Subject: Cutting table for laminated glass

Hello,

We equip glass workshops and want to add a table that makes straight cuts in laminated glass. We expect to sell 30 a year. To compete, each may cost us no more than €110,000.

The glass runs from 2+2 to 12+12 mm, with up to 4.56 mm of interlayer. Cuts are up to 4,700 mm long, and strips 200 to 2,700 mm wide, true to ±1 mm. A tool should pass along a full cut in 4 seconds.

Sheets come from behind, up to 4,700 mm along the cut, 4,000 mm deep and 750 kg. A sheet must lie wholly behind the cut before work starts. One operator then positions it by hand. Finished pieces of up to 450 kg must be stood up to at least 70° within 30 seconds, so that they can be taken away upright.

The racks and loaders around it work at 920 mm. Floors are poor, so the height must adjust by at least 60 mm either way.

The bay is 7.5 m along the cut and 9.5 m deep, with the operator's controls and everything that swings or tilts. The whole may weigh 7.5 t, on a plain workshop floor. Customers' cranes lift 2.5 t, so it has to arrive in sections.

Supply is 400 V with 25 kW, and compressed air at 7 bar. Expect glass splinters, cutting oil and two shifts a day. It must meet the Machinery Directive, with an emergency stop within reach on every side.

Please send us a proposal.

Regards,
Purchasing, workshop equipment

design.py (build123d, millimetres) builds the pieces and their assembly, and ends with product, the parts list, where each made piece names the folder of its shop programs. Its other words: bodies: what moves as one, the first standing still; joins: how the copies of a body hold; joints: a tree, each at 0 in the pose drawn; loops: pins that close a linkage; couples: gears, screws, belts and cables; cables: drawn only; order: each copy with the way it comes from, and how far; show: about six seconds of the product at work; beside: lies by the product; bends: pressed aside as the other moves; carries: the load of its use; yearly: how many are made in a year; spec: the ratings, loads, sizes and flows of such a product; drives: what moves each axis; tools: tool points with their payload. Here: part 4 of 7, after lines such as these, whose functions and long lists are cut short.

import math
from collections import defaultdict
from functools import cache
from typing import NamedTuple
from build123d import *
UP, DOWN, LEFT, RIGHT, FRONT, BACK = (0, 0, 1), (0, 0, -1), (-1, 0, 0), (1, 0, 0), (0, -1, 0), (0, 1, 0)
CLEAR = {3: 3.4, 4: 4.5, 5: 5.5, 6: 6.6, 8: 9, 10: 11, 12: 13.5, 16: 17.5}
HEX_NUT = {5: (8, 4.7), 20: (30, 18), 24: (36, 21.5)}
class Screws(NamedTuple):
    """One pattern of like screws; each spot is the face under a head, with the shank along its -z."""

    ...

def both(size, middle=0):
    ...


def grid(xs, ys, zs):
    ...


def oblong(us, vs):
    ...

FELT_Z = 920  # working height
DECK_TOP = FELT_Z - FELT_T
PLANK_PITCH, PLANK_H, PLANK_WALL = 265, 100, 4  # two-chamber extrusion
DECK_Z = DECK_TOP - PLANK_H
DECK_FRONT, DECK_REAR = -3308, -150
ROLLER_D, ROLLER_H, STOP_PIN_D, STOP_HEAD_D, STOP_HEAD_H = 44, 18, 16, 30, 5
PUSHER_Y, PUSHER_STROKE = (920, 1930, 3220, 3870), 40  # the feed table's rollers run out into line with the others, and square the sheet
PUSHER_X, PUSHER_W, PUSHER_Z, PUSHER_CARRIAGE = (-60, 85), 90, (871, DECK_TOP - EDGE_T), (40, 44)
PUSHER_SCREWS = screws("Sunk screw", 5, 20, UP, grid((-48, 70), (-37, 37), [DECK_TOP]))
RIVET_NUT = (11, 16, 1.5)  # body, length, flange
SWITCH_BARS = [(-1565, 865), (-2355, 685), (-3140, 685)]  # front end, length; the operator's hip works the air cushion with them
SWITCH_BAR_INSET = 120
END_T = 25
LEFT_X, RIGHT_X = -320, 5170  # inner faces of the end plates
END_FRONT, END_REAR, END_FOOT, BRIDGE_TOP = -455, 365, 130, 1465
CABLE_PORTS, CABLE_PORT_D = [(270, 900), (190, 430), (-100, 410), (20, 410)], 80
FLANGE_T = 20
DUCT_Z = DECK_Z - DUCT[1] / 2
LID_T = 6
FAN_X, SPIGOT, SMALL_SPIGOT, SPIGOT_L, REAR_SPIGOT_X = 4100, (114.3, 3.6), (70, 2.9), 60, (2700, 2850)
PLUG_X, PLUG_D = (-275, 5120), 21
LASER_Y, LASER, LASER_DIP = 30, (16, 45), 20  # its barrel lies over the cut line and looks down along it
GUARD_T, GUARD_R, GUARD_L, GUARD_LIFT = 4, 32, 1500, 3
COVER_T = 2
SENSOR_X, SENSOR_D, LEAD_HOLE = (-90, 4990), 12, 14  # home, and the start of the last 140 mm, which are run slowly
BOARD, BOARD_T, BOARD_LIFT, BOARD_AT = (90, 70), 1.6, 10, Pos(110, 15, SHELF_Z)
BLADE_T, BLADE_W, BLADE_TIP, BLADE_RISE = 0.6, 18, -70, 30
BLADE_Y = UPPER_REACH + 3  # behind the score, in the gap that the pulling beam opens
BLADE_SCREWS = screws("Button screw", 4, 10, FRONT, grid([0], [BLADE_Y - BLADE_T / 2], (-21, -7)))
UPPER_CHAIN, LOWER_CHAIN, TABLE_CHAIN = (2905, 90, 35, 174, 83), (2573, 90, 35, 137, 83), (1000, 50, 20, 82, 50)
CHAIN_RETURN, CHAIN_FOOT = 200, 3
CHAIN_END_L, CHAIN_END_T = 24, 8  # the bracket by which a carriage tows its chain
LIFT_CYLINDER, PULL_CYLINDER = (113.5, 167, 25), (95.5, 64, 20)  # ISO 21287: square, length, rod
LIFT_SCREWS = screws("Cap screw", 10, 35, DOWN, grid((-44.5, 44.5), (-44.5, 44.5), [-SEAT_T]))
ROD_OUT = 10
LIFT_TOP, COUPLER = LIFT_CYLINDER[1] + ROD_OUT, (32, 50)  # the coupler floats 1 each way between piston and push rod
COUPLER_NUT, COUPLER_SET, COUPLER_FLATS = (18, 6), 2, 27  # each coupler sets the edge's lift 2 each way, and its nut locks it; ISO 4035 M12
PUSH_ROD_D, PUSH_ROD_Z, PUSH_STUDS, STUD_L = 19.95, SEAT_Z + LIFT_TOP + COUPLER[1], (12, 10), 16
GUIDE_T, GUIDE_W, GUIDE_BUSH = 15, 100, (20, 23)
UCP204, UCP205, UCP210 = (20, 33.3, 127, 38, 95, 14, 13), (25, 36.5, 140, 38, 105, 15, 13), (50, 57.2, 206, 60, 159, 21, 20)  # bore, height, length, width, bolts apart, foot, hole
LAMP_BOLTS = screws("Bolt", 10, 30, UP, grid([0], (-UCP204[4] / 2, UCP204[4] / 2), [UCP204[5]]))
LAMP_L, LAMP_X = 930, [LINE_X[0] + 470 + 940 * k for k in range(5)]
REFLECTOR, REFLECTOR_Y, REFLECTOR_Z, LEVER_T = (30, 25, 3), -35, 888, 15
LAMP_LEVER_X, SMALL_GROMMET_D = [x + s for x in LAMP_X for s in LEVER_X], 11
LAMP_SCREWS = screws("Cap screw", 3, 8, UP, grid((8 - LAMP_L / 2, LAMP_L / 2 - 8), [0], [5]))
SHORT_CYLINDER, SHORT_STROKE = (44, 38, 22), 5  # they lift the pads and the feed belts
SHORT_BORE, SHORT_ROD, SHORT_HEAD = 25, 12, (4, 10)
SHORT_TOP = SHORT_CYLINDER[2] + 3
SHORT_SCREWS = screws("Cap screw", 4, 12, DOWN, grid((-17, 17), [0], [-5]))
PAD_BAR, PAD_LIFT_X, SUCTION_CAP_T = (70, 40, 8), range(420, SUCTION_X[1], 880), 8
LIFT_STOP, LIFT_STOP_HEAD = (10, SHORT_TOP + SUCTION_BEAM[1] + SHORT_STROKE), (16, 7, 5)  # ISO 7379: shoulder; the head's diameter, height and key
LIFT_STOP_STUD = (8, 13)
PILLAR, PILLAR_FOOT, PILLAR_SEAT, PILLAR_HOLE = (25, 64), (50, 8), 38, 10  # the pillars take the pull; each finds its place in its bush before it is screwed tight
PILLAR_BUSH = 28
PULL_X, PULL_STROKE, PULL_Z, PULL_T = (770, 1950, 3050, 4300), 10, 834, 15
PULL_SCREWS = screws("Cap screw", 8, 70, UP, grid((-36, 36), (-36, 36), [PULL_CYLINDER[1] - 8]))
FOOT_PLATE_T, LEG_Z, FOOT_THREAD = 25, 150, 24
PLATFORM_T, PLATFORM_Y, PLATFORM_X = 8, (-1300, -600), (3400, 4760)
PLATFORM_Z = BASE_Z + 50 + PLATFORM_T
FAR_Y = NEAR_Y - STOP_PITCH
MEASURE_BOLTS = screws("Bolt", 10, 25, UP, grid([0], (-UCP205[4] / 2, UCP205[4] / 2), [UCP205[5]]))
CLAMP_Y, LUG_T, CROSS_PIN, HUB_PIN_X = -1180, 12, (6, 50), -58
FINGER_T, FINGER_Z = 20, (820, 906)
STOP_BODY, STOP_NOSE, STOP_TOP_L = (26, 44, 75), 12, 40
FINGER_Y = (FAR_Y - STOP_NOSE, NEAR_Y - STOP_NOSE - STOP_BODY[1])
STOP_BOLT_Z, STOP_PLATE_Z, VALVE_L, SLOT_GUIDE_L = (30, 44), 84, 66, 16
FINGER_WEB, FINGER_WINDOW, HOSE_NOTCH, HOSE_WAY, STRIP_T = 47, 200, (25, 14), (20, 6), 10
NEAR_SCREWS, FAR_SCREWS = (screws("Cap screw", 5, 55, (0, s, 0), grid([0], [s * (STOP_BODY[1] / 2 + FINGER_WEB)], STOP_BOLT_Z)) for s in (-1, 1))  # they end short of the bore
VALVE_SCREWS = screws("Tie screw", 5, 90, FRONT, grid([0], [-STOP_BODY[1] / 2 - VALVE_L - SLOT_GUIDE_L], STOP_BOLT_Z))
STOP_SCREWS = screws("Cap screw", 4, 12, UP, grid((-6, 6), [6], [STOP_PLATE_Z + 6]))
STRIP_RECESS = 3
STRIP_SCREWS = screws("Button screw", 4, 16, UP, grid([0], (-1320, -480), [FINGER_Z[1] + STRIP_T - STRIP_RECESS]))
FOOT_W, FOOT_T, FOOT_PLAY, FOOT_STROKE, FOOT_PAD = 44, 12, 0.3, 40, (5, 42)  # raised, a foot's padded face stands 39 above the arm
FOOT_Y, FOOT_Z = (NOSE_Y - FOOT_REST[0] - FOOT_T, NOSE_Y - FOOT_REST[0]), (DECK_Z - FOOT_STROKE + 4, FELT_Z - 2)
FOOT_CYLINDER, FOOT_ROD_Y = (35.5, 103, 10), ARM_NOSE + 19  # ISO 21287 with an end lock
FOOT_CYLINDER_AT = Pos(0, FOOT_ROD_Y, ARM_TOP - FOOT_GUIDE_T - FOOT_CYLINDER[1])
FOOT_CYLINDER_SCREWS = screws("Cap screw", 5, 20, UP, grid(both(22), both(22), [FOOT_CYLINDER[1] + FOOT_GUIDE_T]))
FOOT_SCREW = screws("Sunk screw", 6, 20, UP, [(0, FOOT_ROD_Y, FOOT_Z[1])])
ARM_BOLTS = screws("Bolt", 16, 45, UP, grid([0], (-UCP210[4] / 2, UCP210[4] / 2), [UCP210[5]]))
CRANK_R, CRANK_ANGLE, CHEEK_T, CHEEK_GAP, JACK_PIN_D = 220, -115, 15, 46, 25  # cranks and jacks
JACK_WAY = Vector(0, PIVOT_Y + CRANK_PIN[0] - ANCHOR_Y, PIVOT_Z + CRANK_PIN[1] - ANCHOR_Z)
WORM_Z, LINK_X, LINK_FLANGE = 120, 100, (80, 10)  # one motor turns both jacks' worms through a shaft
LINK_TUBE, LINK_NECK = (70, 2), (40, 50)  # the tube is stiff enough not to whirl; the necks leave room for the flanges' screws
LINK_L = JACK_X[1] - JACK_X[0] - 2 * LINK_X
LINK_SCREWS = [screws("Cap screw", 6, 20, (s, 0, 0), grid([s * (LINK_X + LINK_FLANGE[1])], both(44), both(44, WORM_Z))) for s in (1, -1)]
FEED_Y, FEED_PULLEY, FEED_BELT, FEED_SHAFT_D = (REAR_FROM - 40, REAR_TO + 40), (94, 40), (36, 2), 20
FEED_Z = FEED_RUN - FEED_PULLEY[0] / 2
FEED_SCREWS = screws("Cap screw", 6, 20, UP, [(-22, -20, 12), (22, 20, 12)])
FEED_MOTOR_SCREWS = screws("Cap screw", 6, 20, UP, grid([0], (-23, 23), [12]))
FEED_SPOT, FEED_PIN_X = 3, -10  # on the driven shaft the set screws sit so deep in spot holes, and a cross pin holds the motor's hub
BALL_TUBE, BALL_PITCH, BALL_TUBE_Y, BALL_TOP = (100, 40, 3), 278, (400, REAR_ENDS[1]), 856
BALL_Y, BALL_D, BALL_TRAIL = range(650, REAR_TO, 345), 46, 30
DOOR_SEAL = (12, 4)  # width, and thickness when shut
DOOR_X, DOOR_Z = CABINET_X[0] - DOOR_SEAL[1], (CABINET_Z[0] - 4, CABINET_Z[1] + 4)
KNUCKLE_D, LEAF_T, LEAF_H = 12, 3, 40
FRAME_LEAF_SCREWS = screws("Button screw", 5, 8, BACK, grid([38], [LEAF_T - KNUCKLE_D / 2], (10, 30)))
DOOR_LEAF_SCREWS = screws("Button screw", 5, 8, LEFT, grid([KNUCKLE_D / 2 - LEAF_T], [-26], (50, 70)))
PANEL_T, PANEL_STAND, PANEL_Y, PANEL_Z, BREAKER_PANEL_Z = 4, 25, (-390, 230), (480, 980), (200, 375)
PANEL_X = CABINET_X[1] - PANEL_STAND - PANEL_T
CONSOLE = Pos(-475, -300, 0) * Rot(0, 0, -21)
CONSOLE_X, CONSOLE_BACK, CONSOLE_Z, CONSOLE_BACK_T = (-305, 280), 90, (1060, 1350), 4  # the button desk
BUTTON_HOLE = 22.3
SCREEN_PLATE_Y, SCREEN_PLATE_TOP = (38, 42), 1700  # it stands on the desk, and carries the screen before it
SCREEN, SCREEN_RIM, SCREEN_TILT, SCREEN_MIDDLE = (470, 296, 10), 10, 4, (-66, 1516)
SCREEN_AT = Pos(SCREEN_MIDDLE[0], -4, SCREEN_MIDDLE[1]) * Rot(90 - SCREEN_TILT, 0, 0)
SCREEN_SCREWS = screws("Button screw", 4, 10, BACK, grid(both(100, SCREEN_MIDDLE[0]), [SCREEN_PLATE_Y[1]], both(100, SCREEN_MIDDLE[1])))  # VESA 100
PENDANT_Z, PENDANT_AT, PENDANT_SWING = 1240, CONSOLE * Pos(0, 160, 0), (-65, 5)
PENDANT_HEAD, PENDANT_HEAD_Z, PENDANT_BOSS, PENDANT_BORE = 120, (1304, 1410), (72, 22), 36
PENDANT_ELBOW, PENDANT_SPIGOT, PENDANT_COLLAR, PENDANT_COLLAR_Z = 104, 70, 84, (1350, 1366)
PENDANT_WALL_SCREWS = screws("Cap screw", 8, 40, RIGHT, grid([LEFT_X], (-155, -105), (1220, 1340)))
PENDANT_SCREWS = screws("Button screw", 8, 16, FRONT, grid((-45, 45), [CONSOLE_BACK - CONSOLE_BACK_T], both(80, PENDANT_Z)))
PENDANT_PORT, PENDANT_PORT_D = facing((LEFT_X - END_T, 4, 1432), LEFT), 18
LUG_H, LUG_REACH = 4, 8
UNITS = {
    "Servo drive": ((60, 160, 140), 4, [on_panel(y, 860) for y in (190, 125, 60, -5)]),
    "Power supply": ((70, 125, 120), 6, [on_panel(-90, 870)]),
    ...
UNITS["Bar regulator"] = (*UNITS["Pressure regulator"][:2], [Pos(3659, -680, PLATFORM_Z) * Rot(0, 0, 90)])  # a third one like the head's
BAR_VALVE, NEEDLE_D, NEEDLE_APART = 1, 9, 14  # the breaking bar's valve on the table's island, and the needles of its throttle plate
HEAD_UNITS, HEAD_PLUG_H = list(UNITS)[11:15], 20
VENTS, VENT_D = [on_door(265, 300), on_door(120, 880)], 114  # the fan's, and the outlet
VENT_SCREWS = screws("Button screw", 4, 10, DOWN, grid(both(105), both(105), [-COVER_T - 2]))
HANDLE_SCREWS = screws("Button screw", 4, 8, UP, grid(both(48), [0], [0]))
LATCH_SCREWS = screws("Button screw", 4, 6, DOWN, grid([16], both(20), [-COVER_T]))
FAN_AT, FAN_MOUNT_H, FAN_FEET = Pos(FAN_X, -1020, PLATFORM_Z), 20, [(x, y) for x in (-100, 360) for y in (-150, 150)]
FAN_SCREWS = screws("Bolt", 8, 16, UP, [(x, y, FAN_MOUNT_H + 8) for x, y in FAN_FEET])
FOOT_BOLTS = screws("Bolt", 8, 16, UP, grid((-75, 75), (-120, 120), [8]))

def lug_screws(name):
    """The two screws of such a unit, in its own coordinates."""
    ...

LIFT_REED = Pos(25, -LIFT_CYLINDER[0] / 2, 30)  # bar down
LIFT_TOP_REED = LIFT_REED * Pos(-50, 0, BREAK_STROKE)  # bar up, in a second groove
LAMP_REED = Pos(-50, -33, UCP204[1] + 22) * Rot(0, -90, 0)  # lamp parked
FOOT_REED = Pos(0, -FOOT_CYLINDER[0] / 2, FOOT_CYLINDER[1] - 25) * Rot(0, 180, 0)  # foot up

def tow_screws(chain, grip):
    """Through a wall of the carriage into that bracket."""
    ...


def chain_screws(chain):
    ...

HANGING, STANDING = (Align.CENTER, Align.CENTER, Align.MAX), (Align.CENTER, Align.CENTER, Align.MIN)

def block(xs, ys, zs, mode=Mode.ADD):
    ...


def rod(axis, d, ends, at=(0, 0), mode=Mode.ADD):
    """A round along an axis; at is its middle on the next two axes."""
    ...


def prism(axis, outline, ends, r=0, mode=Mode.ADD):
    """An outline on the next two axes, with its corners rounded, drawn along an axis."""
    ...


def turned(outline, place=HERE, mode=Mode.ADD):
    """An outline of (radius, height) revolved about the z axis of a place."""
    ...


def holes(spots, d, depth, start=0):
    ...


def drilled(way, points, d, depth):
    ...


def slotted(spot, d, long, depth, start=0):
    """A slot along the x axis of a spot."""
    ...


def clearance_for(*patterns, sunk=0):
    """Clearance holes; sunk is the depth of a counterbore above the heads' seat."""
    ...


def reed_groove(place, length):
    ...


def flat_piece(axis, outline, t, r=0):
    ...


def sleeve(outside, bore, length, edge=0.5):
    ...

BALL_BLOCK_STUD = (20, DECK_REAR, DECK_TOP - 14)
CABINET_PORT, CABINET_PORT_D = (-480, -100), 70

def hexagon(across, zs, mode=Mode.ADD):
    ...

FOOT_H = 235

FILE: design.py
def make_blade():
    with BuildPart() as blade:
        back, front = both(BLADE_W)
        prism("Y", [(-1, back), (BLADE_TIP, back), (BLADE_TIP + BLADE_RISE, front), (-1, front)], both(BLADE_T, BLADE_Y))
        edge = Plane((back, BLADE_Y, BLADE_TIP), x_dir=BACK, z_dir=(BLADE_W, 0, BLADE_RISE))
        with BuildSketch(edge.offset(-10)) as bevels:
            for s in (-1, 1):
                Polygon((0, 0), (s * BLADE_T, 5), (s * BLADE_T, -1), (0, -1), align=None)
        extrude(bevels.sketch, amount=55, dir=edge.z_dir, mode=Mode.SUBTRACT)
        clearance_for(BLADE_SCREWS)
    return blade.part


def cable_chain(size):
    """The lying run along x, the loop at x = 0 and the run that the carriage tows.

    The last link hangs in a bracket on the carriage."""
    long, wide, link, high, pitch = size
    with BuildPart() as chain:
        for inset, across, mode in ((0, wide, Mode.ADD), (3, wide - 14, Mode.SUBTRACT)):
            with BuildSketch(Plane.XZ) as band:
                with Locations((0, high / 2)):
                    Circle(high / 2 - inset)
                    Circle(high / 2 - link + inset, mode=Mode.SUBTRACT)
                    Rectangle(high, high, align=(Align.MIN, Align.CENTER), mode=Mode.SUBTRACT)
                Polygon(*oblong((0, long), (inset, link - inset)), align=None)
                Polygon(*oblong((0, CHAIN_RETURN), (high - link + inset, high - inset)), align=None)
            extrude(band.sketch, amount=across / 2, both=True, mode=mode)
        with Locations(*[(x, 0, link / 2) for x in range(long - 70, pitch // 2, -pitch)]):
            Box(0.6 * pitch, wide - 26, link, mode=Mode.SUBTRACT)
        block((long - 26, long), both(wide - 14), (CHAIN_FOOT, link), Mode.SUBTRACT)
        clearance_for(chain_screws(size))
    return chain.part


def towing_bracket(size):
    _, wide, link, _, _ = size
    with BuildPart() as bracket:
        block(both(CHAIN_END_L), both(wide + 8), (-CHAIN_END_T - link, 0))
        block(both(CHAIN_END_L), both(wide + 0.2), (-CHAIN_END_T - link, -CHAIN_END_T), Mode.SUBTRACT)
        holes(tow_screws(size, 0).spots, 5, CHAIN_END_T)
    return bracket.part


def make_chain_end():
    return towing_bracket(UPPER_CHAIN)


def make_small_chain_end():
    return towing_bracket(TABLE_CHAIN)


def make_upper_chain():
    return cable_chain(UPPER_CHAIN)


def make_lower_chain():
    return cable_chain(LOWER_CHAIN)


def make_table_chain():
    return cable_chain(TABLE_CHAIN)


def compact_cylinder(size):
    """ISO 21287, standing on its rear face."""
    side, long, rod_d = size
    for zs, waist in (((0, 16), 0), ((16, long - 16), 1.5), ((long - 16, long), 0)):
        prism("Z", oblong(both(side - waist), both(side - waist)), zs, 4)
    rod("Z", rod_d + 0.2, (12, long), mode=Mode.SUBTRACT)


def make_lift_cylinder():
    with BuildPart() as body:
        compact_cylinder(LIFT_CYLINDER)
        holes(LIFT_SCREWS.spots, LIFT_SCREWS.d, LIFT_SCREWS.length + 4)
        for place in (LIFT_REED, LIFT_TOP_REED):
            reed_groove(place, LIFT_CYLINDER[1])
    return body.part


def make_lift_piston():
    with BuildPart() as piston:
        rod("Z", LIFT_CYLINDER[2], (12.5, LIFT_TOP))
        rod("Z", PUSH_STUDS[0], (LIFT_TOP - 20, LIFT_TOP), mode=Mode.SUBTRACT)
    return piston.part


def make_rod_coupler():
    """It is sold with the lock nut on its stud, and has flats to turn it by."""
    (d, long), r, neck = COUPLER, PUSH_STUDS[0] / 2, COUPLER_NUT[1] + COUPLER_SET
    with BuildPart() as coupler:
        turned([(0, -STUD_L), (r, -STUD_L), (r, neck), (d / 2, neck), (d / 2, long - 2), (d / 2 - 2, long), (r, long), (r, long - 20), (0, long - 20)])
        hexagon(COUPLER_NUT[0], (0, COUPLER_NUT[1]))
        for side in (-1, 1):
            block((side * COUPLER_FLATS / 2, side * d), both(d), (neck, neck + 12), Mode.SUBTRACT)
    return coupler.part


def make_short_cylinder():
    long, wide, high = SHORT_CYLINDER
    with BuildPart() as body:
        prism("Z", oblong(both(long), both(wide)), (0, high), 3)
        rod("Z", SHORT_ROD + 0.2, (SHORT_HEAD[0], high), mode=Mode.SUBTRACT)
        rod("Z", SHORT_BORE, (SHORT_HEAD[0], SHORT_HEAD[1] + SHORT_STROKE), mode=Mode.SUBTRACT)
        holes(SHORT_SCREWS.spots, SHORT_SCREWS.d, SHORT_SCREWS.length + 5)
    return body.part


def make_short_piston():
    with BuildPart() as piston:
        rod("Z", SHORT_BORE - 0.2, SHORT_HEAD)
        rod("Z", SHORT_ROD, (SHORT_HEAD[1], SHORT_TOP))
        rod("Z", 8, (SHORT_TOP, SHORT_TOP + 10))
    return piston.part


def make_pull_cylinder():
    with BuildPart() as body:
        compact_cylinder(PULL_CYLINDER)
        clearance_for(PULL_SCREWS, sunk=8)
    return body.part


PULL_SHOULDER = PULL_CYLINDER[1] + ROD_OUT + PULL_STROKE


def make_pull_piston():
    with BuildPart() as piston:
        rod("Z", PULL_CYLINDER[2], (12.5 + PULL_STROKE, PULL_SHOULDER))
        rod("Z", 12, (PULL_SHOULDER, PULL_SHOULDER + 12))
    return piston.part


def make_guide_bush():
    r, R = GUIDE_BUSH[0] / 2, (GUIDE_BUSH[1] + 0.06) / 2
    with BuildPart() as bush:
        turned([(r + 0.03, -GUIDE_T), (R, -GUIDE_T), (R, 0), (15, 0), (15, 1.5), (r + 0.03, 1.5)])
    return bush.part


FEED_H = FEED_Z - DECK_Z
RIMS = {20: (28.2, 6, 5), 25: (34, 6, 5), 50: (62.6, 10, 8)}  # UC inserts by their bore: outside of the inner ring, grub screw, its length
INNER_RINGS = {  # bore, height of the shaft, ends, place of the grub screws
    "Lamp bearing ring": (*UCP204[:2], (-12.7, 18.3), 14),
    "Measuring bearing ring": (*UCP205[:2], (-14.3, 19.8), 15),
    "Arm bearing ring": (*UCP210[:2], (-19, 32.6), 23),
    "Feed bearing ring": (FEED_SHAFT_D, FEED_H, (-12.7, 18.3), 14),
    "Lamp actuator hub": (*UCP204[:2], (-28, 34), 27),
    "Measuring servo hub": (*UCP205[:2], (HUB_PIN_X - 9, 38), -44),
    "Feed motor hub": (FEED_SHAFT_D, FEED_H, (FEED_PIN_X - 9, 68), 5.5),
}
HUB_PINS = {"Measuring servo hub": HUB_PIN_X, "Feed motor hub": FEED_PIN_X}


def bearing_foot(size, bolts):
    _, _, long, wide, _, foot, hole = size
    prism("Z", oblong(both(wide), both(long)), (0, foot), 6)
    holes(bolts.spots, hole, foot)


def pillow_block(size, bolts):
    bore, high, _, wide, *_ = size
    with BuildPart() as housing:
        bearing_foot(size, bolts)
        rod("X", 2 * high - 2, both(0.55 * wide), (0, high))
        block(both(0.55 * wide), both(1.7 * high), (0, high))
        rod("X", RIMS[bore][0] + 0.2, both(wide), (0, high), Mode.SUBTRACT)
    return housing.part


def grub_screws(name):
    """The two screws, 120 degrees apart, that lock such a ring to its shaft."""
    bore, high, _, x = INNER_RINGS[name]
    _, d, long = RIMS[bore]
    return Screws("Set screw", d, long, [Pos(x, 0, high) * Rot(turn, 0, 0) * Pos(0, 0, bore / 2 + long) for turn in (-60, 60)])


def make_inner_ring(name):
    (bore, high, xs, _), grubs = INNER_RINGS[name], grub_screws(name)
    with BuildPart() as ring:
        rod("X", RIMS[bore][0], xs, (0, high))
        rod("X", bore, xs, (0, high), Mode.SUBTRACT)
        holes(grubs.spots, grubs.d, grubs.length + 1)
        if name in HUB_PINS:
            rod("Z", CROSS_PIN[0], both(CROSS_PIN[1], high), (HUB_PINS[name], 0), Mode.SUBTRACT)
    return ring.part


def make_lamp_bearing():
    return pillow_block(UCP204, LAMP_BOLTS)


def make_measuring_bearing():
    return pillow_block(UCP205, MEASURE_BOLTS)


def make_arm_bearing():
    return pillow_block(UCP210, ARM_BOLTS)


def make_lamp_actuator():
    bore, high = UCP204[:2]
    with BuildPart() as body:
        bearing_foot(UCP204, LAMP_BOLTS)
        prism("X", oblong(both(66), (0, 2 * high + 4)), (-75, 18), 3)
        rod("X", RIMS[bore][0] + 0.2, (-30, 18), (0, high), Mode.SUBTRACT)
        reed_groove(LAMP_REED, 30)
    return body.part


def make_measuring_servo():
    bore, high = UCP205[:2]
    with BuildPart() as body:
        bearing_foot(UCP205, MEASURE_BOLTS)
        prism("X", oblong(both(80), (0, 148)), both(70), 6)
        prism("X", oblong(both(78), (68, 146)), (0, 210), 12)
        rod("X", 64, (200, 240), (0, 107))
        rod("X", RIMS[bore][0] + 0.2, both(70), (0, high), Mode.SUBTRACT)
    return body.part


def make_feed_bearing():
    with BuildPart() as housing:
        prism("Z", oblong(both(64), both(60)), (0, 12), 4)
        prism("X", oblong(both(60), (0, FEED_H + 30)), both(20), 3)  # round the insert's 47 outer ring
        clearance_for(FEED_SCREWS)
        rod("X", RIMS[FEED_SHAFT_D][0] + 0.2, both(24), (0, FEED_H), Mode.SUBTRACT)
    return housing.part

def make_feed_motor():
    with BuildPart() as motor:
        block(both(24), both(62), (0, 12))
        clearance_for(FEED_MOTOR_SCREWS)
        prism("X", oblong(both(80), (0, FEED_H + 40)), (11, 140), 5)
        prism("X", oblong(both(80), both(80, FEED_H)), (140, 252), 12)
        rod("X", 66, (252, 280), (0, FEED_H))
        rod("X", RIMS[FEED_SHAFT_D][0] + 0.2, (11, 70), (0, FEED_H), Mode.SUBTRACT)
    return motor.part


def make_lamp():
    with BuildPart() as lamp:
        for y in (-5, 5):
            rod("X", 11, both(LAMP_L - 40), (y, 13))
        for s in (-1, 1):
            block((s * (LAMP_L / 2 - 36), s * (LAMP_L / 2 - 16)), both(23), (0, 20))
            block((s * (LAMP_L / 2 - 16), s * LAMP_L / 2), both(23), (0, 5))
        clearance_for(LAMP_SCREWS.only(0))
        slotted(LAMP_SCREWS.spots[1], CLEAR[LAMP_SCREWS.d], 8, LAMP_SCREWS.length)  # it grows when hot
    return lamp.part


def make_guide_pillar():
    (d, high), (foot, t), bore = PILLAR, PILLAR_FOOT, PILLAR_HOLE / 2
    with BuildPart() as pillar:
        turned([(bore, 0), (foot / 2, 0), (foot / 2, t), (d / 2, t), (d / 2, high - 2), (d / 2 - 1, high), (9.5, high), (9.5, PILLAR_SEAT), (bore, PILLAR_SEAT)])
    return pillar.part


def make_pillar_bush():
    return sleeve(PILLAR_BUSH + 0.06, PILLAR[0] + 0.06, PAD_BAR[1])


def make_lift_stop():
    (d, long), (head, high, key) = LIFT_STOP, LIFT_STOP_HEAD
    with BuildPart() as screw:
        rod("Z", LIFT_STOP_STUD[0], (0, LIFT_STOP_STUD[1]))
        rod("Z", d, (-long, 0))
        rod("Z", head, (-long - high, -long))
        hexagon(key, (-long - high, -long - high / 2), Mode.SUBTRACT)
    return screw.part


def make_hose_fitting():
    with BuildPart() as fitting:
        turned([(4, -8), (6, -8), (6, 0), (9, 0), (9, 16), (4, 16)])
    return fitting.part


def make_ball_block():
    with BuildPart() as carrier:
        prism("Z", oblong(both(66), (DECK_REAR, DECK_REAR + 20)), (DECK_TOP - 24, DECK_TOP), 2)
        with Locations(*grid((-22, 0, 22), [DECK_REAR + 10], [FELT_Z - 7])):
            Sphere(7)
        rod("Y", 6, (DECK_REAR - 8, DECK_REAR), (BALL_BLOCK_STUD[2], BALL_BLOCK_STUD[0]))
    return carrier.part


def make_ball_strip():
    """Its balls stand level with the felt."""
    with BuildPart() as strip:
        block(both(FINGER_T), (FAR_Y + 6, FINGER_Y[1] - 2), (FINGER_Z[1], FINGER_Z[1] + STRIP_T))
        for k in range(11):
            turned([(0, 0), (7, 0), (6, 2.5), (3, 4), (0, 4)], Pos(0, -440 - 92 * k, FINGER_Z[1] + STRIP_T))
        for spot, long in zip(STRIP_SCREWS.spots, (4, 0.5)):  # the strip can grow along its far slot
            slotted(spot * Rot(0, 0, 90), CLEAR[STRIP_SCREWS.d], CLEAR[STRIP_SCREWS.d] + long, STRIP_SCREWS.length)
            slotted(spot * Rot(0, 0, 90), 8.5, 8.5 + long, 0, -STRIP_RECESS)
    return strip.part


STOP_ROD_Y, STOP_ROD_D = (-12, 12), 8


def make_stop_cylinder():
    wide, long, high = STOP_BODY
    with BuildPart() as body:
        block(both(wide), both(long), (0, high))
        for x, y in zip((-7.5, 7.5), STOP_ROD_Y):
            rod("Z", STOP_ROD_D + 0.2, (8, high), (x, y), Mode.SUBTRACT)
        block(both(HOSE_WAY[0]), both(long), (0, HOSE_WAY[1]), Mode.SUBTRACT)
        holes(NEAR_SCREWS.spots + FAR_SCREWS.spots, NEAR_SCREWS.d, NEAR_SCREWS.length + 1)
    return body.part


def make_stop_piston():
    wide, long, high = STOP_BODY
    with BuildPart() as piston:
        block(both(wide), both(long), (high + 0.5, STOP_PLATE_Z))
        for x, y in zip((-7.5, 7.5), STOP_ROD_Y):
            rod("Z", STOP_ROD_D, (8.5, high + 1), (x, y))
        holes(STOP_SCREWS.spots, STOP_SCREWS.d, STOP_SCREWS.length + 1)
    return piston.part


def make_stop_valve():
    with BuildPart() as valve:
        prism("Y", oblong((0, 80), both(STOP_BODY[0])), (-STOP_BODY[1] / 2 - VALVE_L, -STOP_BODY[1] / 2), 2)
        rod("Z", 10, (78, 84), (0, -STOP_BODY[1] / 2 - VALVE_L / 2))
        block(both(HOSE_WAY[0]), (-STOP_BODY[1] / 2 - HOSE_NOTCH[0], 0), (0, HOSE_NOTCH[1]), Mode.SUBTRACT)  # for its fittings and plug
        clearance_for(VALVE_SCREWS)
    return valve.part


FOOT_ROD_TOP = FOOT_Z[1] - FOOT_T - FOOT_CYLINDER_AT.position.Z


def make_foot_cylinder():
    with BuildPart() as body:
        compact_cylinder(FOOT_CYLINDER)
        holes(FOOT_CYLINDER_SCREWS.spots, FOOT_CYLINDER_SCREWS.d, FOOT_CYLINDER_SCREWS.length + 3)
        reed_groove(FOOT_REED, FOOT_CYLINDER[1])
    return body.part


def make_foot_piston():
    with BuildPart() as piston:
        rod("Z", FOOT_CYLINDER[2], (12.5, FOOT_ROD_TOP))
        rod("Z", FOOT_SCREW.d, (FOOT_ROD_TOP - 12, FOOT_ROD_TOP), mode=Mode.SUBTRACT)
    return piston.part


def make_foot_pad():
    with BuildPart() as pad:
        block(both(FOOT_W), (FOOT_Y[1], FOOT_Y[1] + FOOT_PAD[0]), (FOOT_Z[1] - FOOT_PAD[1], FOOT_Z[1]))
    return pad.part


JACK_EYE, JACK_TUBE_END = 40, 540


def jack_eye(z, r):
    rod("X", 2 * r, both(JACK_EYE), (0, z))
    rod("X", JACK_PIN_D, both(JACK_EYE), (0, z), Mode.SUBTRACT)


def screw_jack(side, fixing):
    """Its worm ends in a flange on the side toward the other jack."""
    block(both(JACK_EYE), both(50), (15, 64))
    jack_eye(0, 28)
    prism("Z", oblong(both(120), both(110)), (62, 180), 12)
    rod("Z", 76, (180, JACK_TUBE_END))
    rod("X", 36, (0, side * LINK_X), (0, WORM_Z))
    rod("X", LINK_FLANGE[0], (side * (LINK_X - LINK_FLANGE[1]), side * LINK_X), (0, WORM_Z))
    holes(fixing.spots, fixing.d, fixing.length)
    rod("Z", 45.4, (70, JACK_TUBE_END), mode=Mode.SUBTRACT)


def make_screw_jack():
    with BuildPart() as jack:
        screw_jack(1, LINK_SCREWS[0])
    return jack.part


JACK_MOTOR_END = 505


def make_motor_jack():
    with BuildPart() as jack:
        screw_jack(-1, LINK_SCREWS[1])
        rod("X", 160, (55, 110), (0, WORM_Z))
        rod("X", 196, (110, 430), (0, WORM_Z))  # IEC frame 100
        rod("X", 170, (430, JACK_MOTOR_END), (0, WORM_Z))  # brake
    return jack.part


def make_link_shaft():
    (d, t), ends = LINK_FLANGE, (LINK_X, LINK_X + LINK_L)
    (wide, wall), (neck, long) = LINK_TUBE, LINK_NECK
    start, end = ends[0] + t + long, ends[1] - t - long
    with BuildPart() as bar:
        rod("X", neck, ends, (0, WORM_Z))
        for span in ((ends[0], ends[0] + t), (ends[1] - t, ends[1])):
            rod("X", d, span, (0, WORM_Z))
        rod("X", wide, (start, end), (0, WORM_Z))
        rod("X", wide - 2 * wall, (start + t, end - t), (0, WORM_Z), Mode.SUBTRACT)
        clearance_for(LINK_SCREWS[0], LINK_SCREWS[1].at(Pos(sum(ends), 0, 0)))
    return bar.part


def make_jack_ram():
    with BuildPart() as ram:
        rod("Z", 45, (360, JACK_WAY.length - 70))
        block(both(JACK_EYE), both(20), (JACK_WAY.length - 72, JACK_WAY.length - 15))
        jack_eye(JACK_WAY.length, 27)
    return ram.part


def make_ball_castor():
    """The ball trails on a cranked arm; its axle and the stem's swivel are drawn solid."""
    r = BALL_D / 2
    middle = FELT_Z - BALL_TOP - RIVET_NUT[2] - r
    with BuildPart() as castor:
        turned([(0, -15), (4, -15), (4, 0), (8, 0), (8, 6), (5, 8), (5, 16), (0, 16)])
        hexagon(17, (0, 5))
        prism("Y", [(10, -5), (20, -5), (middle + 4, BALL_TRAIL - 4), (middle - 4, BALL_TRAIL + 4), (10, 5)], both(9), 2)
        with Locations((BALL_TRAIL, 0, middle)):
            Sphere(r)
    return castor.part


def pusher_way(play):
    """The carriage's section: a foot under the body's lips, and a neck between them."""
    (wide, floor), top = (PUSHER_CARRIAGE[1] / 2 + play, PUSHER_Z[0] + 22 - play), PUSHER_Z[1] - 6 + play
    half = [(wide + 4, floor), (wide + 4, top), (wide, top), (wide, FELT_Z)]
    return half + [(-y, z) for y, z in half[::-1]]


def make_pusher_slide():
    half = PUSHER_CARRIAGE[0] / 2
    with BuildPart() as body:
        prism("Z", oblong(PUSHER_X, both(PUSHER_W)), PUSHER_Z, 4)
        prism("X", pusher_way(0.05), (-half, half + PUSHER_STROKE), mode=Mode.SUBTRACT)
        holes(PUSHER_SCREWS.spots, PUSHER_SCREWS.d, PUSHER_SCREWS.length + 3)
    return body.part


def make_pusher_carriage():
    seat = DECK_TOP + RIVET_NUT[2]
    with BuildPart() as carriage:
        prism("X", pusher_way(0), both(PUSHER_CARRIAGE[0]))
        rod("Z", STOP_PIN_D + 1, (seat, FELT_Z), mode=Mode.SUBTRACT)
        rod("Z", 8, (seat - RIVET_NUT[1] - 2, seat), mode=Mode.SUBTRACT)
    return carriage.part


def switch_bar(long):
    with BuildPart() as bar:
        prism("Y", oblong(both(40), (-52, 0)), (0, long), 8)
        for y in (SWITCH_BAR_INSET, long - SWITCH_BAR_INSET):
            drilled(LEFT, [(-52, y, 0)], CLEAR[5], 52)
            drilled(LEFT, [(-52, y, 0)], 12, 44)
    return bar.part


def make_long_switch_bar():
    return switch_bar(SWITCH_BARS[0][1])


def make_switch_bar():
    return switch_bar(SWITCH_BARS[1][1])


def make_rivet_nut():
    body, long, flange = RIVET_NUT
    with BuildPart() as piece:
        turned([(4, -long), (body / 2, -long), (body / 2, 0), (body / 2 + 2, 0), (body / 2 + 2, flange), (4, flange)])
    return piece.part


def make_hole_plug():
    with BuildPart() as plug:
        r = PLUG_D / 2 + 0.5
        turned([(0, -8), (r - 1, -8), (r, -6), (r, 0), (14, 0), (13, 2), (0, 2)])
    return plug.part


GROMMETS = {  # hole, length, and the cable ways in a wall that grips them and keeps fingers out
    "Port grommet": (CABLE_PORT_D, END_T, [(15 * (i - 1.5), 15 * (k - 1.5), 11) for i in range(4) for k in range(4)]),
    "Floor grommet": (CABINET_PORT_D, 10, [(0, -12, 20), (-12, 15, 6), (0, 15, 6), (12, 15, 6)]),
    "Pendant grommet": (PENDANT_PORT_D, END_T, [(-3.2, 0, 6), (3.2, 0, 6)]),
    "Lead grommet": (LEAD_HOLE, 12, []),
    "Lamp grommet": (SMALL_GROMMET_D, REFLECTOR[2], []),
    "Plank grommet": (SMALL_GROMMET_D, PLANK_WALL + 2, [(0, 0, 4)]),  # it seals the air in
}


def make_grommet(name):
    hole, long, ways = GROMMETS[name]
    r, squeeze = hole / 2, 0.5
    with BuildPart() as bush:
        turned([(r - 2, -long), (r - 0.5, -long), (r + squeeze, 2 - long), (r + squeeze, 0), (r + 3, 0), (r + 3, 2), (r - 1, 2), (r - 2, 1)])
        if ways:
            rod("Z", hole - 3, (-long, 6 - long))
        for x, y, d in ways:
            rod("Z", d, (-long, 6 - long), (x, y), Mode.SUBTRACT)
    return bush.part


def make_guard_washer():
    return sleeve(18, CLEAR[5], GUARD_LIFT, 0.2)


def make_panel_spacer():
    return sleeve(16, CLEAR[8], PANEL_STAND)


def make_board_spacer():
    return sleeve(6, CLEAR[3], BOARD_LIFT, 0.2)


def unit_case(name, share=1):
    """A case on a base with two lugs."""
    wide, high, deep = UNITS[name][0]
    block(both(min(wide, 24)), both(high + 4 * LUG_REACH), (0, LUG_H))
    prism("Z", oblong(both(wide), both(high)), (0, share * deep), 2)
    clearance_for(lug_screws(name))


def make_unit(name):
    """It has two rows of terminals, coils or ports on its face."""
    (wide, high, deep), ways, _ = UNITS[name]
    with BuildPart() as unit:
        unit_case(name, 0.85)
        with Locations((0, 0, 0.85 * deep)):
            with GridLocations(wide / ways, 0.6 * high, ways, 2):
                Box(0.7 * wide / ways, 0.25 * high, 0.15 * deep, align=STANDING)
    return unit.part


def port_spots(name, z):
    (wide, high, _), ways, _ = UNITS[name]
    return grid([wide * ((k + 0.5) / ways - 0.5) for k in range(ways)], both(0.6 * high), [z])


def fittings(name, d, long):
    """A round fitting or coil plug, with its collar, on each port of a unit."""
    for spot in port_spots(name, UNITS[name][0][2] - long):
        turned([(0, 0), (d / 2, 0), (d / 2, long - 4), (d / 2 - 1.5, long - 4), (d / 2 - 1.5, long - 2), (d / 2, long - 2), (d / 2, long), (0, long)], Pos(spot))


def make_head_valve_island():
    """Eight valves on a manifold between two end plates, with a label rail over them and two silencers."""
    name = "Head valve island"
    (wide, high, deep), ways, _ = UNITS[name]
    with BuildPart() as island:
        unit_case(name, 0.4)
        with Locations((0, 0, 0.4 * deep)):
            with GridLocations(wide / ways, 0, ways, 1):
                Box(wide / ways - 2, high - 6, 0.6 * deep - 12, align=STANDING)
        prism("X", oblong(both(26), (deep - 16, deep - 4)), both(wide), 3)
        fittings(name, 11, 12)
        for side in (-1, 1):
            prism("X", oblong(both(high + 4), (0, deep - 6)), sorted((side * (wide / 2 - 2), side * (wide / 2 + 20))), 8)
        for y in both(44):
            rod("X", 22, (wide / 2, wide / 2 + 34), (y, 42))
    return island.part


def make_table_valve_island():
    """The breaking bar's valve stands on a throttle plate, with a needle and a lock nut for each exhaust."""
    name = "Table valve island"
    deep, x = UNITS[name][0][2], port_spots(name, 0)[2 * BAR_VALVE][0]
    with BuildPart() as island:
        add(make_unit(name))
        for y in both(NEEDLE_APART):
            rod("Z", NEEDLE_D, (0, deep - 6), (x, y))
            rod("Z", NEEDLE_D / 2, (0, deep), (x, y))
    return island.part


def make_pressure_regulator():
    """A valve body under its electronics, with a sunk display."""
    name = "Pressure regulator"
    wide, high, deep = UNITS[name][0]
    with BuildPart() as regulator:
        unit_case(name, 0.45)
        prism("Z", oblong(both(wide - 3), both(high - 4)), (0.45 * deep, deep - 10), 6)
        chamfer(regulator.faces().sort_by(Axis.Z)[-1].edges(), 2)
        block(both(28), both(16), (deep - 12, deep), Mode.SUBTRACT)
        fittings(name, 11, 10)
    return regulator.part


def make_wheel_oiler():
    """A round cup with a filler cap, on its valve."""
    name = "Wheel oiler"
    wide, _, deep = UNITS[name][0]
    with BuildPart() as oiler:
        unit_case(name, 0.35)
        r, lid_z = wide / 2, deep - 8
        turned([(0, 0), (r - 2, 0), (r - 2, lid_z - 8), (r, lid_z - 8), (r, lid_z), (7, lid_z), (7, deep + 2), (0, deep + 2)])
        fittings(name, 7, 10)
    return oiler.part


HEAD_SOCKETS = port_spots("Head distributor", UNITS["Head distributor"][0][2] - HEAD_PLUG_H)


def make_head_distributor():
    """Four M8 sockets for the valves, and four for the sensors."""
    deep = UNITS["Head distributor"][0][2]
    with BuildPart() as case:
        unit_case("Head distributor", 1 - HEAD_PLUG_H / deep)
        drilled(UP, HEAD_SOCKETS, 8, 10)
    return case.part


def make_head_plug():
    with BuildPart() as plug:
        turned([(0, -8), (4, -8), (4, 0), (6, 0), (6, 6), (5, 7), (5, 13), (3, HEAD_PLUG_H), (0, HEAD_PLUG_H)])
    return plug.part


def make_line_laser():
    d, long = LASER
    with BuildPart() as laser:
        unit_case("Line laser")
        block((8, LASER_Y), (-44, -20), (18, 30))
        turned([(0, 0), (d / 2, 0), (d / 2, long), (d / 2 - 3, long), (d / 2 - 3, long - 2), (0, long - 2)], Pos(LASER_Y, -34, 16) * Rot(LASER_DIP, 0, 0))
    return laser.part


def make_valve_block():
    """Its ports are in its sides, out of the push rods' way."""
    with BuildPart() as unit:
        unit_case("Lower valve block")
    return unit.part


def make_stop_box():
    with BuildPart() as case:
        unit_case("Stop box")
        drilled(UP, [(0, 0, UNITS["Stop box"][0][2])], 22, 19)
    return case.part


def make_isolator():
    with BuildPart() as switch:
        unit_case("Isolator")
        block(both(8), both(8), (0, PANEL_X - DOOR_X + 12))
    return switch.part


def make_isolator_handle():
    """It couples to the isolator's shaft, and lets the door open only when it is off."""
    with BuildPart() as handle:
        prism("Z", oblong(both(64), both(64)), (-10, -COVER_T), 6)
        rod("Z", 36, (-18, -10))
        prism("Z", oblong(both(14), both(56)), (-36, -16), 4)
        block(both(9), both(9), (-14, 0), Mode.SUBTRACT)
        holes(HANDLE_SCREWS.spots, HANDLE_SCREWS.d, HANDLE_SCREWS.length + 1)
    return handle.part


def make_door_seal():
    wide, t = DOOR_SEAL
    with BuildPart() as seal:
        for inset, mode in ((0, Mode.ADD), (wide, Mode.SUBTRACT)):
            prism("X", oblong((END_FRONT + inset, END_REAR - inset), (DOOR_Z[0] + inset, DOOR_Z[1] - inset)), (DOOR_X, DOOR_X + t), 4, mode)
    return seal.part


def make_frame_leaf():
    r = KNUCKLE_D / 2
    with BuildPart() as leaf:
        rod("Z", KNUCKLE_D, (0, LEAF_H))
        rod("Z", r, (LEAF_H, 2 * LEAF_H))
        block((0, 48), (-r, LEAF_T - r), (0, LEAF_H))
        block(both(2 * (r - LEAF_T)), (0, 14), (0, LEAF_H - 1))
        block(both(2 * (r - LEAF_T)), (r + 0.5, 14), (LEAF_H - 1, LEAF_H + 12))  # the open door's stop
        clearance_for(FRAME_LEAF_SCREWS)
    return leaf.part


def make_door_leaf():
    r, zs = KNUCKLE_D / 2, (LEAF_H, 2 * LEAF_H)
    with BuildPart() as leaf:
        rod("Z", KNUCKLE_D, zs)
        block((r - LEAF_T, r), (-36, 0), zs)
        rod("Z", r + 0.1, zs, mode=Mode.SUBTRACT)
        clearance_for(DOOR_LEAF_SCREWS)
    return leaf.part


LATCH_GRIP = DOOR_SEAL[1] + COVER_T


def make_door_latch():
    with BuildPart() as body:
        prism("Z", oblong((-12, 22), both(32)), (0, LATCH_GRIP - 0.2), 4)
        rod("Z", 12.1, (0, LATCH_GRIP), mode=Mode.SUBTRACT)
        holes(LATCH_SCREWS.spots, LATCH_SCREWS.d, LATCH_SCREWS.length + 2)
    return body.part


def make_latch_cam():
    with BuildPart() as cam:
        rod("Z", 12, (-COVER_T, LATCH_GRIP))
        prism("Z", oblong((-32, 8), both(16)), (LATCH_GRIP, LATCH_GRIP + 3), 4)
        block(both(7), both(7), (-COVER_T, 4), Mode.SUBTRACT)  # for the key
    return cam.part


def make_door_filter():
    with BuildPart() as louvre:
        prism("Z", oblong(both(130), both(130)), (-14, -COVER_T), 6)
        for k in range(-3, 4):
            block(both(90), both(8, 14 * k), (-14, -8), Mode.SUBTRACT)
        clearance_for(VENT_SCREWS, sunk=12)
    return louvre.part


def make_cabinet_fan():
    with BuildPart() as fan:
        prism("Z", oblong(both(120), both(120)), (0, 38), 4)
        holes(VENT_SCREWS.spots, VENT_SCREWS.d, 13)
        rod("Z", VENT_D, (0, 38), mode=Mode.SUBTRACT)
        rod("Z", 50, (4, 38))
        for xs, ys in ((both(116), both(6)), (both(6), both(116))):
            block(xs, ys, (32, 38))
    return fan.part


def make_fan_mount():
    with BuildPart() as mount:
        turned([(0, -PLATFORM_T), (4, -PLATFORM_T), (4, 0), (20, 0), (20, FAN_MOUNT_H), (4, FAN_MOUNT_H), (4, 9), (0, 9)])
    return mount.part


def make_fan():
    axis, outlet = 264, DUCT_Z - PLATFORM_Z
    with BuildPart() as fan:
        prism("Z", oblong((-125, 385), both(350)), (FAN_MOUNT_H, FAN_MOUNT_H + 8), 10)
        block((-50, 320), both(160), (FAN_MOUNT_H + 8, axis - 80))
        rod("X", 450, both(140), (0, axis))
        rod("Y", SPIGOT[0], (0, 300), (outlet, 0))
        rod("X", 196, (70, 390), (0, axis))
        block((150, 260), both(110), (axis, axis + 140))  # terminal box
        rod("X", 436, both(128), (0, axis), Mode.SUBTRACT)
        rod("Y", 106, (0, 300), (outlet, 0), Mode.SUBTRACT)
        rod("X", 150, (-70, 0), (0, axis), Mode.SUBTRACT)
        for k in range(-4, 5):  # inlet guard
            block((-70, -66), both(4, 15 * k), both(156, axis))
        clearance_for(FAN_SCREWS)
    return fan.part


def make_air_flap():
    with BuildPart() as valve:
        rod("Y", 126, (-70, 30))
        block((58, 170), (-55, 5), both(60))
        rod("Y", SPIGOT[0], (0, 30), mode=Mode.SUBTRACT)
        rod("Y", 106, (-70, 0), mode=Mode.SUBTRACT)
    return valve.part


def on_feet():
    for y in (-120, 120):
        block(both(180), both(40, y), (0, 8))
        block(both(100), both(30, y), (8, 90))
    clearance_for(FOOT_BOLTS)


def make_vacuum_pump():
    with BuildPart() as pump:
        on_feet()
        rod("Y", 130, (-150, 40), (110, 0))
        prism("Y", oblong((40, 190), both(120)), (40, 160), 12)
        rod("Z", 60, (180, 250), (15, 100))  # inlet filter and trap
    return pump.part


def make_air_receiver():
    with BuildPart() as tank:
        on_feet()
        turned([(0, -280), (60, -268), (100, -230), (100, 230), (60, 268), (0, 280)], Pos(0, 0, 170) * Rot(90, 0, 0))
    return tank.part


def stop_sector(place, start, arc, play=0):
    """The lug on the swivel's collar, or the room in which it runs."""
    low, high = PENDANT_COLLAR_Z
    with BuildSketch(Plane(place * Rot(0, 0, start) * Plane.XZ.location)) as section:
        Polygon(*oblong((PENDANT_SPIGOT / 2, PENDANT_COLLAR / 2 + 8 + play), (low, high + play)), align=None)
    revolve(section.sketch, Axis.Z.located(place), arc, mode=Mode.SUBTRACT if play else Mode.ADD)


def swivel_spigot(play=0):
    (low, high), r, collar = PENDANT_COLLAR_Z, PENDANT_SPIGOT / 2 + play, PENDANT_COLLAR / 2 + play
    return [(r, PENDANT_HEAD_Z[0] - 2), (r, low), (collar, low), (collar, high + play), (0, high + play)]


def make_pendant_joint():
    """The head on the end plate, from which the console hangs."""
    (x, y, _), wall, r, (low, top) = xyz(PENDANT_AT), LEFT_X - END_T, PENDANT_HEAD / 2, PENDANT_HEAD_Z
    with BuildPart() as head:
        with BuildSketch(Plane.XY.offset(low)) as plan:
            Polygon(*oblong((x - r, wall), both(PENDANT_HEAD, y)), align=None)
            fillet(plan.vertices().group_by(Axis.X)[0], r - 8)
        extrude(amount=top - low)
        fillet(head.faces().sort_by(Axis.Z)[-1].edges().sort_by(Axis.X)[:-1], 10)
        prism("X", oblong((-180, y + r), (1195, top - 10)), (wall - 20, wall), 10)
        boss, high = PENDANT_BOSS[0] / 2, top + PENDANT_BOSS[1]
        turned([(0, top), (boss, top), (boss, high - 4), (boss - 4, high), (0, high)], PENDANT_AT)
        turned([(0, low - 2), *swivel_spigot(0.1)], PENDANT_AT, Mode.SUBTRACT)
        stop_sector(PENDANT_AT, PENDANT_SWING[0], PENDANT_SWING[1] - PENDANT_SWING[0] + 20, 0.1)
        holes([PENDANT_AT * Pos(0, 0, high)], 16, high - low)
        holes(PENDANT_WALL_SCREWS.spots, PENDANT_WALL_SCREWS.d, PENDANT_WALL_SCREWS.length + 2)
    return head.part


def make_pendant_swivel():
    """The elbow that turns in the head; the cables pass through it."""
    axis, r, low = CONSOLE.inverse() * PENDANT_AT, PENDANT_ELBOW / 2, PENDANT_Z - 50
    with BuildPart() as elbow:
        turned([(0, low), (r - 14, low), (r, low + 14), (r, PENDANT_HEAD_Z[0] - 2), *swivel_spigot()], axis)
        stop_sector(axis, 0, 20)
        prism("Y", oblong(both(120, PENDANT_Z), both(120)), (CONSOLE_BACK, CONSOLE_BACK + 14), 10)
        rod("Y", 70, (CONSOLE_BACK, axis.position.Y), (PENDANT_Z, 0))
        rod("Y", PENDANT_BORE, (CONSOLE_BACK, axis.position.Y), (PENDANT_Z, 0), Mode.SUBTRACT)
        rod("Z", PENDANT_BORE + 4, (PENDANT_Z - 24, PENDANT_HEAD_Z[1]), (0, axis.position.Y), Mode.SUBTRACT)
        holes(PENDANT_SCREWS.spots, PENDANT_SCREWS.d, PENDANT_SCREWS.length + 2)
    return elbow.part


SCREEN_GLASS = (SCREEN[0] - 2 * SCREEN_RIM, SCREEN[1] - 2 * SCREEN_RIM, 2)


def make_panel_pc():
    """A thin display; the computer lies in the hump on its back, which ends in an upright VESA seat."""
    wide, high, t = SCREEN
    with BuildPart() as pc:
        with BuildSketch(Plane(SCREEN_AT)):
            RectangleRounded(wide, high, 6)
        extrude(amount=-t)
        for back, size in ((t, (wide - 60, high - 30)), (t + 16, (wide - 220, high - 110))):
            with BuildSketch(Plane(SCREEN_AT).offset(-back)):
                Rectangle(*size)
        loft()
        block(both(124, SCREEN_MIDDLE[0]), (14, SCREEN_PLATE_Y[0]), both(124, SCREEN_MIDDLE[1]))
        with Locations(SCREEN_AT):
            Box(SCREEN_GLASS[0] + 1, SCREEN_GLASS[1] + 1, SCREEN_GLASS[2], align=HANGING, mode=Mode.SUBTRACT)
        holes(SCREEN_SCREWS.spots, SCREEN_SCREWS.d, SCREEN_SCREWS.length + 2)
    return pc.part


def make_screen_glass():
    with BuildPart() as glass:
        Box(*SCREEN_GLASS, align=HANGING)
    return glass.part


def panel_head(outline):
    """A head for a 22.3 hole, threaded M22 x 1.5."""
    with BuildPart() as head:
        turned([(0, -18), (11, -18), (11, 0), *outline])
    return head.part


def make_button():
    return panel_head([(15, 0), (15, 7), (12, 9), (11.5, 12), (0, 12.5)])


def make_stop_button():
    return panel_head([(15, 0), (15, 10), (10, 12), (10, 20), (20, 22), (20, 30), (14, 35), (0, 36)])


def make_signal_tower():
    return panel_head([(22, 0), (22, 20), (25, 24), (25, 54), (24, 55), (25, 56), (25, 86), (24, 87), (25, 88), (25, 108), (20, 114), (0, 114)])


def make_legend_plate():
    with BuildPart() as plate:
        prism("Z", oblong(both(60), both(140)), (0, 1), 8)
        rod("Z", BUTTON_HOLE, (0, 1), mode=Mode.SUBTRACT)
    return plate.part


def make_contact_block():
    with BuildPart() as contacts:
        rod("Z", 28, (-20, 0))
        block(both(28), both(22), (-42, -20))
        rod("Z", 22, (-19, 0), mode=Mode.SUBTRACT)
    return contacts.part


def make_keyboard():
    with BuildPart() as keyboard:
        prism("Z", oblong(both(440), both(132)), (0, 14), 6)
        with Locations((0, 0, 14)):
            with GridLocations(19, 19, 22, 6):
                Box(15, 15, 6, align=STANDING)
    return keyboard.part


def make_mouse():
    with BuildPart() as mouse:
        prism("Z", oblong(both(62), both(108)), (0, 32), 28)
        fillet(mouse.faces().sort_by(Axis.Z)[-1].edges(), 20)
    return mouse.part


def make_pedal():
    with BuildPart() as pedal:
        prism("Y", [(0, -100), (22, -100), (48, 70), (48, 100), (0, 100)], both(80), 4)
    return pedal.part


def make_pedal_hood():
    with BuildPart() as hood:
        prism("X", oblong(both(150), (0, 135)), (-125, 110), 30)
        prism("X", oblong(both(142), (4, 131)), (-125, 106), 26, Mode.SUBTRACT)
        rod("X", 12, (100, 110), (0, 20), Mode.SUBTRACT)
    return hood.part


GLASS_T = 8.8


def make_glass():
    return flat_piece("Z", [(340, FAR_Y), (1150, FAR_Y), (1560, -190), (750, -190)], GLASS_T)


def make_glass_offcut():
    return flat_piece("Z", [(860, 250), (1700, 250), (1810, 565), (1020, 850)], GLASS_T)


def make_railing_pane():
    return flat_piece("Z", [(4410, -3545), (5160, -3315), (5160, -1990), (4410, -2220)], GLASS_T)


# ================================================================ places, bodies, joints and order of assembly
PLACES, BODIES = defaultdict(list), defaultdict(list, frame=[])
JOINS, JOINTS, COUPLES, LOOPS, DRIVES = [], [], [], [], []
SCREW_SIZES = {}


def go(way, distance):
    return [distance * c for c in way]


def xyz(place):
    """A point or a place's origin, as a list."""
    return [round(c, 3) for c in (place.position if isinstance(place, Location) else place)]


def way_of(place, way=UP):
    return xyz((place * Pos(way)).position - place.position)


def fit(name, places, body="frame"):
    """Adds copies of a piece to a body, and gives their names."""
    places = [places] if isinstance(places, Location) else list(places)
    names = [f"{name}-{len(PLACES[name]) + k + 1}" for k in range(len(places))]
    PLACES[name] += places
    BODIES[body] += names
    return names


def join(how, copies, *partners):
    """Joins each copy to its share of each list of partners."""
    JOINS.extend([copy, others[k * len(others) // len(copies)], how] for others in partners for k, copy in enumerate(copies))


def joint(name, kind, on, place, axis, limits=None, **more):
    """The body of the same name moves on it."""
    JOINTS.append({"name": name, "type": kind, "on": on, "moves": name, "at": xyz(place), "axis": list(axis), **({"range": list(limits)} if limits else {}), **more})


def drive(name, by, rated, peak, speed, **more):
    DRIVES.append({"joint": name, "by": by, "rated": rated, "peak": peak, "speed": speed, **more})

class Order(list):
    """Steps of assembly; the moves lead from a copy's place outward."""

    def put(self, copies, *moves):
        moves = moves or [go(UP, 900)]
        if len(moves) == 1:
            self.append({"put": copies, "from": xyz(Vector(moves[0]).normalized()), "travel": round(Vector(moves[0]).length)})
        else:
            self.append({"put": copies, "path": list(moves)})
        return copies

    def fix(self, how, copies, partners, *moves):
        join(how, copies, *partners)
        return self.put(copies, *moves)

    def weld(self, name, places, partners, *moves, body="frame"):
        return self.fix("weld", fit(name, places, body), partners, *moves)

    def thread(self, copies):
        self.append({"put": copies, "in_place": "threaded"})
        return copies

    def screw(self, *patterns, body="frame", sunk=0, then=(), **more):
        for p in patterns:
            name = f"{p.kind} M{p.d}x{p.length}"
            SCREW_SIZES[name] = p[:3]
            ways = defaultdict(list)
            for copy, spot in zip(fit(name, p.spots, body), p.spots):
                ways[tuple(way_of(spot))].append(copy)
            for way, copies in ways.items():
                self.put(copies, go(way, p.length + sunk + 2), *then)
                self[-1].update(more)

    def clinch(self, pattern, grip, sheets, body="frame"):
        """Nuts pressed into the far face of the sheet that a pattern of like-facing screws goes into."""
        places = [spot * Pos(0, 0, -grip) * Rot(180, 0, 0) for spot in pattern.spots]
        self.fix("press", fit(f"Clinch nut M{pattern.d}", places, body), [sheets], go(way_of(places[0]), 5))

    def earth(self, place, sheet, body="frame"):
        self.fix("press", fit("Earth stud", place, body), [[sheet]], go(way_of(place), -15))
        self.put(fit("Earth nut", place * Pos(0, 0, COVER_T), body), go(way_of(place), 15))

    def grommet(self, name, places, walls, body="frame"):
        self.fix("press", fit(name, places, body), [walls], go(way_of(places[0]), GROMMETS[name][1] + 2))

    def group(self, name, steps, *moves):
        self.append({"group": name, "steps": steps})
        self.put(["@" + name], *moves)

    def unit(self, name, *moves, body="frame", piece=None):
        self.put(fit(piece or name, UNITS[name][2], body), *moves)
        self.screw(lug_screws(name).at(*UNITS[name][2]), body=body)

    def reed(self, place, cylinder, body="frame"):
        self.fix("clamp", fit("Cylinder switch", place, body), [cylinder[:1]], go(way_of(place, FRONT), 8))

    def rail_screws(self, pattern, place, blocks, xs):
        """The blocks stand at xs along the rail, and are pushed aside for the screws under them."""
        under = [k for k, spot in enumerate(pattern.spots) if any(abs(spot.position.X - x) < 55 for x in xs)]
        self.screw(pattern.only(*(k for k in range(len(pattern.spots)) if k not in under)).at(place), sunk=9)
        self.screw(pattern.only(*under).at(place), sunk=9, aside=dict.fromkeys(blocks, go(way_of(place, RIGHT), 450)))

    def feet(self, places):
        self.put(fit("Foot nut", [place * Pos(0, 0, -FOOT_PLATE_T - HEX_NUT[FOOT_THREAD][1]) for place in places]), go(DOWN, 30))
        self.put(fit("Levelling foot", [Pos(place.position.X, place.position.Y, 0) for place in places]), go(DOWN, FOOT_H))


def lids(order, name, xs, y, z, onto, body="frame"):
    order.weld(name, Pos(xs[0] - LID_T, y, z), [onto], go(LEFT, 100), body=body)
    order.weld(name, Pos(xs[1], y, z), [onto], go(RIGHT, 100), body=body)


def flanges(order, name, places, onto, t=FLANGE_T):
    order.weld(name, [place * Pos(LEFT_X, 0, 0) for place in places], [onto], go(LEFT, 100))
    order.weld(name, [place * Pos(RIGHT_X - t, 0, 0) for place in places], [onto], go(RIGHT, 100))
